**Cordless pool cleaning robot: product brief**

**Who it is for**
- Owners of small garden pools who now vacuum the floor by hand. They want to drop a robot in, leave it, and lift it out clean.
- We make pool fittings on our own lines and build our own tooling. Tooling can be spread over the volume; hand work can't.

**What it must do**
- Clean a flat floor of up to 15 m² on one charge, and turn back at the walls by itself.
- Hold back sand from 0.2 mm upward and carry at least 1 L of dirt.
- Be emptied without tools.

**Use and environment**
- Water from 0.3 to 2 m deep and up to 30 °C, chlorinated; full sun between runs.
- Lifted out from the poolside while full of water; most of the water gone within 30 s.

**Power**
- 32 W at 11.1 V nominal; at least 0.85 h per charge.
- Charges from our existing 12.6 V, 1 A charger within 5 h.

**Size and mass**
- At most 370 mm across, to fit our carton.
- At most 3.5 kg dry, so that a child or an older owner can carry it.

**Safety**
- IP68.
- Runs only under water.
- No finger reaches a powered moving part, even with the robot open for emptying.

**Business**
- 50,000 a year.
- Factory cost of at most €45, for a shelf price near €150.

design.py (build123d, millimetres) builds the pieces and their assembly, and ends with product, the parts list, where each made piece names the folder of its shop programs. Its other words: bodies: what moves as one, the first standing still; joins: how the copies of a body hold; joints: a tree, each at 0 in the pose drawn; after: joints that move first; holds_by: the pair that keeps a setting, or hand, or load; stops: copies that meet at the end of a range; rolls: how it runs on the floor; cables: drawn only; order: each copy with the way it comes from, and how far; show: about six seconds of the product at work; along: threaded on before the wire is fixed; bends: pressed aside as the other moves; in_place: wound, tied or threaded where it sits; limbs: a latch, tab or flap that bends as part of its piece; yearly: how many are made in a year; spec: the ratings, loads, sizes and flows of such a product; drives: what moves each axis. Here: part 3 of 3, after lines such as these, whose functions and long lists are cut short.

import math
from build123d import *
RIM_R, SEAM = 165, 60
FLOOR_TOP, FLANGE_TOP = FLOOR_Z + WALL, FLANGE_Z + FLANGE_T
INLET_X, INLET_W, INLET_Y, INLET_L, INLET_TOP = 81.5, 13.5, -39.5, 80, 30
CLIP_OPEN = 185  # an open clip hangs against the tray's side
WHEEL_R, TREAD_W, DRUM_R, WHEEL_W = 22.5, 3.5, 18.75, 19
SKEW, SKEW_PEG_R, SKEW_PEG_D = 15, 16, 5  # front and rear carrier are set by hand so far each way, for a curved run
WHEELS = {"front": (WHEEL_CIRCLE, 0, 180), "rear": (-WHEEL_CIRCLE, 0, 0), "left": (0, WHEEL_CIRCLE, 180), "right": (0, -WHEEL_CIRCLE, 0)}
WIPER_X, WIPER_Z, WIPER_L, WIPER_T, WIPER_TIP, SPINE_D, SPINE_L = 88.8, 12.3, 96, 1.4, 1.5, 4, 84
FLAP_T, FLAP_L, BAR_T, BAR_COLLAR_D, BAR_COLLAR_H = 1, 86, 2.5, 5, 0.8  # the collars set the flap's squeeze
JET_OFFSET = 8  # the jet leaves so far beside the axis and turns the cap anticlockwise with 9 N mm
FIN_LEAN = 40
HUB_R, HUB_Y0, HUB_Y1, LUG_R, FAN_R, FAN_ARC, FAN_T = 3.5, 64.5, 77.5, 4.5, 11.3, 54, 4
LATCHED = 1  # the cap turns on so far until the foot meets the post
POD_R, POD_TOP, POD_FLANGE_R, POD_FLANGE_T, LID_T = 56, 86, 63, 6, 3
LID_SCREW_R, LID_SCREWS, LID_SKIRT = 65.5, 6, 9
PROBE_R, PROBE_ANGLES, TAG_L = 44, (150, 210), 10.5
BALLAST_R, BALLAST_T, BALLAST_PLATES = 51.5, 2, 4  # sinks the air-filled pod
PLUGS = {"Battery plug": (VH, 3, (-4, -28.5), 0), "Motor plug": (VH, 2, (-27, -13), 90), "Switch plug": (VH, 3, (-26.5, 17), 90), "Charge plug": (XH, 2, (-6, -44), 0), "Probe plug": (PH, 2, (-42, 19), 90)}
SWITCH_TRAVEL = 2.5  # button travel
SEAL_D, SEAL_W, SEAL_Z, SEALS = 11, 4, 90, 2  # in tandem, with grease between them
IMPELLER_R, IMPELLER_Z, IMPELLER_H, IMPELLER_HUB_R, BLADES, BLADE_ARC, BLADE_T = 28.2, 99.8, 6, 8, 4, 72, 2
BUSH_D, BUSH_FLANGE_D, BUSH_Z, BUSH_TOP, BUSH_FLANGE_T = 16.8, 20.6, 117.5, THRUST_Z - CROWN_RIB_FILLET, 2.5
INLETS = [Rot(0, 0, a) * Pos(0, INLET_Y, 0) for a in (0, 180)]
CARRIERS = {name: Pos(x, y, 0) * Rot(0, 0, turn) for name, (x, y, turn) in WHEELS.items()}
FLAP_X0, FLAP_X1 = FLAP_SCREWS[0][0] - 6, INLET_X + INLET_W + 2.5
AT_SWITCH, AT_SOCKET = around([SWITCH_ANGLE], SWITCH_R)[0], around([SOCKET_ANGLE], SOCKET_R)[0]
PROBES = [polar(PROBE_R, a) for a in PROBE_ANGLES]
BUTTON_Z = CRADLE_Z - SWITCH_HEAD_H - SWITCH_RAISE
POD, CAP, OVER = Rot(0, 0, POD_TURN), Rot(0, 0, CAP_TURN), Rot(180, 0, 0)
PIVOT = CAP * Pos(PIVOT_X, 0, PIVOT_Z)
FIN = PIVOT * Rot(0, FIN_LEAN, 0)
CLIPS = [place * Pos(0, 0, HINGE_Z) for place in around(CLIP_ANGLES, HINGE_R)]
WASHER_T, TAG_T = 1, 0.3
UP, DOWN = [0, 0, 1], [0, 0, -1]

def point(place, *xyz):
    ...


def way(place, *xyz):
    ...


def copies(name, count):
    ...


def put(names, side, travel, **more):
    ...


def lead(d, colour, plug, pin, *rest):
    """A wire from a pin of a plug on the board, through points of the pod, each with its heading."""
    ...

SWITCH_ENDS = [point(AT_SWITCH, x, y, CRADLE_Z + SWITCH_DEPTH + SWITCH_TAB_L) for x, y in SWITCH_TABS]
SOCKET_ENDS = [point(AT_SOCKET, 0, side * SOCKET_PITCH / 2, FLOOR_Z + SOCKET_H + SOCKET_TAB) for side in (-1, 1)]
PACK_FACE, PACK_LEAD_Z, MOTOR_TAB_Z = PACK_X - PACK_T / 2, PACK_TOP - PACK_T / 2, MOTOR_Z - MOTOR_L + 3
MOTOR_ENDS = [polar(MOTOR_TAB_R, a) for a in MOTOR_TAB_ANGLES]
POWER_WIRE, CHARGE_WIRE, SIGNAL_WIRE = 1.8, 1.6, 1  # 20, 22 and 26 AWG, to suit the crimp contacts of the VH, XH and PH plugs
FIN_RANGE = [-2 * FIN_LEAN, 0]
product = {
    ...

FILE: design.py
    "joints": [
        {"name": "impeller", "type": "hinge", "on": "frame", "moves": "impeller", "at": [0, 0, IMPELLER_Z], "axis": UP},
        {"name": "cap", "type": "hinge", "on": "frame", "moves": "cap", "at": [0, 0, BUSH_TOP], "axis": UP, "after": {"fin": -FIN_LEAN}, "holds_by": "load"},
        {"name": "fin", "type": "hinge", "on": "cap", "moves": "fin", "at": point(PIVOT, 0, HUB_Y1, 0), "axis": way(CAP, 0, 1, 0), "range": FIN_RANGE, "holds_by": "load"},
        {"name": "button", "type": "slide", "on": "frame", "moves": "button", "at": point(POD * AT_SWITCH, 0, 0, BUTTON_Z), "axis": UP, "range": [0, SWITCH_TRAVEL]},
        *[{"name": f"{name} skew", "type": "hinge", "on": "frame", "moves": f"{name} carrier", "at": point(CARRIERS[name], 0, 0, FLANGE_TOP), "axis": UP, "range": [-SKEW, SKEW],
           "holds_by": [f"Carrier ring-{k}", f"Carrier washer-{k}"]} for k, name in ((1, "front"), (2, "rear"))],
        *[{"name": f"{name} wheel", "type": "hinge", "on": f"{name} carrier" if name in ("front", "rear") else "frame", "moves": f"{name} wheel", "at": point(place, 0, 0, WHEEL_R), "axis": [0, 1, 0]}
          for name, place in CARRIERS.items()],
        *[{"name": f"clip {k}", "type": "hinge", "on": "frame", "moves": f"clip {k}", "at": point(place, 0, 0, 0), "axis": way(place, 0, 1, 0), "range": [0, CLIP_OPEN], "holds_by": [f"Rim clip-{k}", "Dome-1"]}
          for k, place in enumerate(CLIPS, 1)],
    ],
    # The cap has no fixed stop: it turns all round while the fin is up, and a leaning fin's foot catches it on a post at LATCHED and half a turn on
    "stops": [
        *[{"joint": "fin", "at": at, "between": ["Fin-1", "Jet cap-1"]} for at in FIN_RANGE],
        *[{"joint": f"{name} skew", "at": at, "between": [f"Wheel carrier-{k}", "Tray-1"]} for k, name in ((1, "front"), (2, "rear")) for at in (-SKEW, SKEW)],
        *[{"joint": f"clip {k}", "at": CLIP_OPEN, "between": [f"Rim clip-{k}", "Tray-1"]} for k in range(1, 5)],
    ],
    "limbs": [{"name": f"flap {k}", "of": f"Inlet flap-{k}", "box": [[INLET_X, -FLAP_L, -1], [FLAP_X1 + 1, FLAP_L, FLAP_T + 1]], "at": point(place, INLET_X, 0, INLET_TOP + FLAP_T),
               "axis": way(place, 0, -1, 0), "range": [0, 50]} for k, place in enumerate(INLETS, 1)],
    "bends": [["Switch cover-1", "Switch button-1"], *[[clip, "Dome-1"] for clip in copies("Rim clip", 4)]],
    "rolls": {"along": [1, 0, 0], "wheels": [[f"{name} wheel", f"Wheel-{k}"] for k, name in enumerate(WHEELS, 1)]},
    "drives": [{"joint": "impeller", "by": ["Motor-1", "Motor shaft-1"], "rated": 0.06, "peak": 0.2, "speed": 21000}],
    # Rails: VBAT, 9 to 12.6 V from the pack, through a 5 A fuse and the switch, 2.9 A at most; the controller starts the motor softly and cuts a stall of 9 A.
    # +5V from the board's regulator, 10 mA, fed by the switch or the charger. VCHG, 12.6 V 1 A from a CC/CV charger, through two MOSFETs back to back: the controller turns them on
    # only with the charger there and the pack between 0 and 45 C, and off when it is full; so the socket's pins are dead under water.
    # Pack and its thermistor: battery plug. Switch and its lamp: switch plug; the switch cuts motor and controller. Motor: motor plug, on a MOSFET with shunt and flywheel diode.
    # Water probes: probe plug; one is on ground, the other is pulsed through a capacitor. Socket: charge plug. There is no brake, encoder or fan, and no wire crosses a joint.
    "cables": [
        lead(POWER_WIRE, "red", "Battery plug", 1, ((1, -31, PACK_LEAD_Z + 3), (1, 0, 0)), ((PACK_FACE, -31, PACK_LEAD_Z), (1, 0, 0))),
        lead(POWER_WIRE, "white", "Battery plug", 2, ((4, -28, PACK_LEAD_Z + 1.5), (1, 0, 0)), ((PACK_FACE, -28, PACK_LEAD_Z), (1, 0, 0))),
        lead(POWER_WIRE, "black", "Battery plug", 3, ((7, -25, PACK_LEAD_Z), (1, 0, 0)), ((PACK_FACE, -25, PACK_LEAD_Z), (1, 0, 0))),
        # The motor's leads go round the can and down to its terminals, so that they reach with the lid lying beside the pod
        lead(POWER_WIRE, "red", "Motor plug", 1, ((-24, -7, 77), (0.2, 1, 0)), ((-17, 13, 81), (0.8, 1, 0)), ((-6, 20.5, 79), (1, 0.3, -0.4)), ((*MOTOR_ENDS[1], 68), DOWN), ((*MOTOR_ENDS[1], MOTOR_TAB_Z), DOWN)),
        lead(POWER_WIRE, "black", "Motor plug", 2, ((-23.5, -4, 73.5), (0.3, 1, 0)), ((-15, 14.5, 75), (0.9, 1, 0)), ((*MOTOR_ENDS[0], 66), DOWN), ((*MOTOR_ENDS[0], MOTOR_TAB_Z), DOWN)),
        lead(POWER_WIRE, "red", "Switch plug", 1, ((-19, 23, 77), (1, 1.2, 0)), (SWITCH_ENDS[0], DOWN)),
        lead(POWER_WIRE, "orange", "Switch plug", 2, ((-19.5, 26, 74.5), (1, 1.2, 0)), (SWITCH_ENDS[1], DOWN)),
        lead(POWER_WIRE, "blue", "Switch plug", 3, ((-21, 27.5, 73), (1, 1.2, 0)), (SWITCH_ENDS[4], DOWN)),
        {"d": SIGNAL_WIRE, "finish": "orange plastic", "through": [["frame", point(POD, *SWITCH_ENDS[k][:2], SWITCH_ENDS[k][2] - 2), way(POD * AT_SWITCH, 0, -1, 0)] for k in (1, 3)]},  # feeds the lamp
        lead(CHARGE_WIRE, "red", "Charge plug", 1, ((6, -45.5, 68), (1, 0, 0)), ((22, -43.5, 52), DOWN), ((12, -38.5, 42), (-1, 0.2, 0)), ((-4, -36.5, 41), (-1, 0, 0)), (SOCKET_ENDS[0], DOWN)),
        lead(CHARGE_WIRE, "black", "Charge plug", 2, ((6, -43, 65.5), (1, 0, 0)), ((19, -42, 51), DOWN), ((11, -38, 39), (-1, 0.2, 0)), ((0, -38.5, 37), (-1, -0.1, 0)), (SOCKET_ENDS[1], DOWN)),
        # These two lie in loops, so that the lid can be lifted and unplugged
        lead(SIGNAL_WIRE, "yellow", "Probe plug", 1, ((-44, 6, 66), (0, -1, 0)), ((-40, -25, 70), (0.5, -1, 0)), ((-29, -31, 73), (1, 0.5, 0)), ((-31, -19, 76), (-1, 1, 0)),
             ((PROBES[1][0], PROBES[1][1] + TAG_L, POD_TOP - TAG_T), UP)),
        lead(SIGNAL_WIRE, "green", "Probe plug", 2, ((-46, 9, 70), (-0.3, -1, 0)), ((-46, -14, 73), (0.2, -1, 0)), ((-39, -18, 74), (1, 0.3, 0)), ((-35, -3, 74), (0, 1, 0)),
             ((PROBES[0][0], PROBES[0][1] - TAG_L, POD_TOP - TAG_T), UP)),
    ],
    "order": [
        {"group": "switch cradle", "steps": [{"put": ["Cradle-1"]}, put(["Switch-1", "Switch button-1"], DOWN, 50), put("Switch nut-1", UP, 40)]},
        {"group": "board", "steps": [{"put": ["Control board-1"]}, put([f"{plug}-1" for plug in PLUGS], UP, 10)]},
        {"group": "motor lid", "steps": [
            {"put": ["Pod lid-1"]}, *[put(seal, UP, 15) for seal in copies("Shaft seal", SEALS)], put("Pod gasket-1", DOWN, 15), put("Heat plate-1", DOWN, 15),
            put(["Motor-1", "Motor shaft-1"], DOWN, 40), put(copies("Screw seal", 4), UP, 10),
            put([*copies("Motor screw", 2), *copies("Water probe", 2)], UP, 15), put(copies("Probe tag", 2), DOWN, 10), put(copies("Probe nut", 2), DOWN, 10)]},
        {"group": "pack", "steps": [{"put": ["Battery pack-1"]}, put("Battery pad-1", UP, 10), put("Battery pad-2", way(POD, 1, 0, 0), 10)]},
        {"group": "pod", "steps": [
            {"put": ["Pod base-1"]}, put("Collar seal-1", DOWN, 70), put("Switch cover-1", DOWN, 12), put("Charging socket-1", UP, 75), {"put": ["Socket potting-1"], "in_place": "poured"},
            *[put(plate, UP, 70) for plate in copies("Ballast plate", BALLAST_PLATES)],
            put("@switch cradle", UP, 70), put(copies("Cradle screw", 3), UP, 70), put("@board", UP, 45), put(copies("Board screw", 3), UP, 50), put("@pack", UP, 62),
            put("@motor lid", UP, 65), put(copies("Lid screw", LID_SCREWS), UP, 15),
            put("Seat washer-1", UP, 15), put("Impeller-1", UP, 15), put("Impeller washer-1", UP, 10), put("Impeller nut-1", UP, 10)]},
        {"group": "fin", "steps": [{"put": ["Fin-1"]}, put("Fin float-1", way(FIN, 1, 0, 0), 10)]},
        {"group": "cap", "steps": [
            {"put": ["Jet cap-1"]}, put("Swivel insert-1", DOWN, 15), put("Cap duct-1", DOWN, 40), put(copies("Duct screw", 2), DOWN, 20), put("@fin", way(CAP, 0, 1, 0), 80), put("Fin pin-1", way(CAP, 0, 1, 0), 40)]},
        {"group": "shroud", "steps": [{"put": ["Pump shroud-1"]}, put("Swivel bush-1", DOWN, 60)]},
        {"group": "top", "steps": [
            {"put": ["Dome-1"]}, put(copies("Stop post", 2), UP, 15), put(copies("Post screw", 2), DOWN, 60), put("@shroud", DOWN, 95), put(copies("Shroud screw", 3), DOWN, 55),
            put("@cap", UP, 35), put("Swivel screw-1", DOWN, 85), put("@pod", DOWN, 55), put(copies("Pod screw", 4), DOWN, 85)]},
        *[{"group": f"wheel {k}", "steps": [{"put": [f"Wheel carrier-{k}"]}, put(f"Wheel-{k}", DOWN, 40), put(f"Axle-{k}", way(place, 0, -1, 0), 45)]} for k, place in enumerate(CARRIERS.values(), 1)],
        *[{"group": f"wiper {k}", "steps": [{"put": [f"Wiper rod-{k}"]}, put(f"Wiper-{k}", [0, 1, 0], 100)]} for k in (1, 2)],  # the rubber is moulded onto the rod
        *[{"group": f"inlet {k}", "steps": [{"put": [f"Inlet frame-{k}"]}, {"put": [f"@wiper {k}"], "path": [[0, 0, SPINE_D - 0.2], way(place, 20, 0, 0)]}]} for k, place in enumerate(INLETS, 1)],
        {"group": "filter", "steps": [{"put": ["Filter mesh-1"]}, put("Filter frame-1", UP, 10)]},  # the frame is moulded onto the mesh
        {"put": ["Tray-1"]},
        put(copies("Drain valve", 2), UP, 50), put(copies("Drain cover", 2), UP, 40), put(copies("Drain screw", 4), UP, 45),
        put(copies("Inlet flap", 2), UP, 35), put(copies("Flap bar", 2), UP, 35), put(copies("Flap screw", 4), UP, 40),
        *[put(f"@inlet {k}", DOWN, 15) for k in (1, 2)], put(copies("Frame screw", 6), DOWN, 25),
        *[put(f"@wheel {k}", DOWN, 50) for k in range(1, 5)], put(copies("Carrier ring", 4), UP, 10), put(copies("Carrier washer", 4), UP, 10), put(copies("Carrier screw", 4), UP, 15),
        put("@filter", UP, 15), put("@top", UP, 70),
        *[put(f"Rim clip-{k}", DOWN, 70, turn={"at": point(place, 0, 0, 0), "axis": way(place, 0, 1, 0), "angle": 45}) for k, place in enumerate(CLIPS, 1)],
    ],

    "show": [
        {"move": {"front skew": SKEW, "rear skew": -SKEW}, "seconds": 0.3},  # the two end wheels are set by hand before the run
        {"move": {"front skew": 0, "rear skew": 0, "button": SWITCH_TRAVEL}, "seconds": 0.3},
        {"move": {"button": 0, "impeller": 360, "flap 1": 45, "flap 2": 45, "cap": LATCHED}, "seconds": 0.4},
        {"move": {"roll": -300, "impeller": 2520}, "seconds": 1.6, "steady": True},  # the jet pushes it away from the nozzle
        {"move": {"fin": -FIN_LEAN, "impeller": 3240}, "seconds": 0.6, "steady": True},  # at the wall the float rights the fin
        {"move": {"cap": 30, "impeller": 3600}, "seconds": 0.3, "steady": True},  # the foot passes over the post
        {"move": {"cap": 180 + LATCHED, "fin": 0, "impeller": 5040}, "seconds": 1.1, "steady": True},  # the swing lays the fin over, and the other post catches it
        {"move": {"roll": 0, "impeller": 7560}, "seconds": 1.9, "steady": True},
    ],
    "spec": {"size": [2 * RIM_R, 2 * RIM_R, None], "grams": 3000, "volts": 11.1, "watts": 32, "ip": 68, "run_hours": 0.85,
             "flows": [{"of": "water", "bar": 0.05, "in": point(place, INLET_X + 3, 0, FLOOR_TOP), "out": point(CAP, 66, JET_OFFSET, 137), "open": {f"flap {k}": 45}, "bore": 3} for k, place in enumerate(INLETS, 1)]},
}
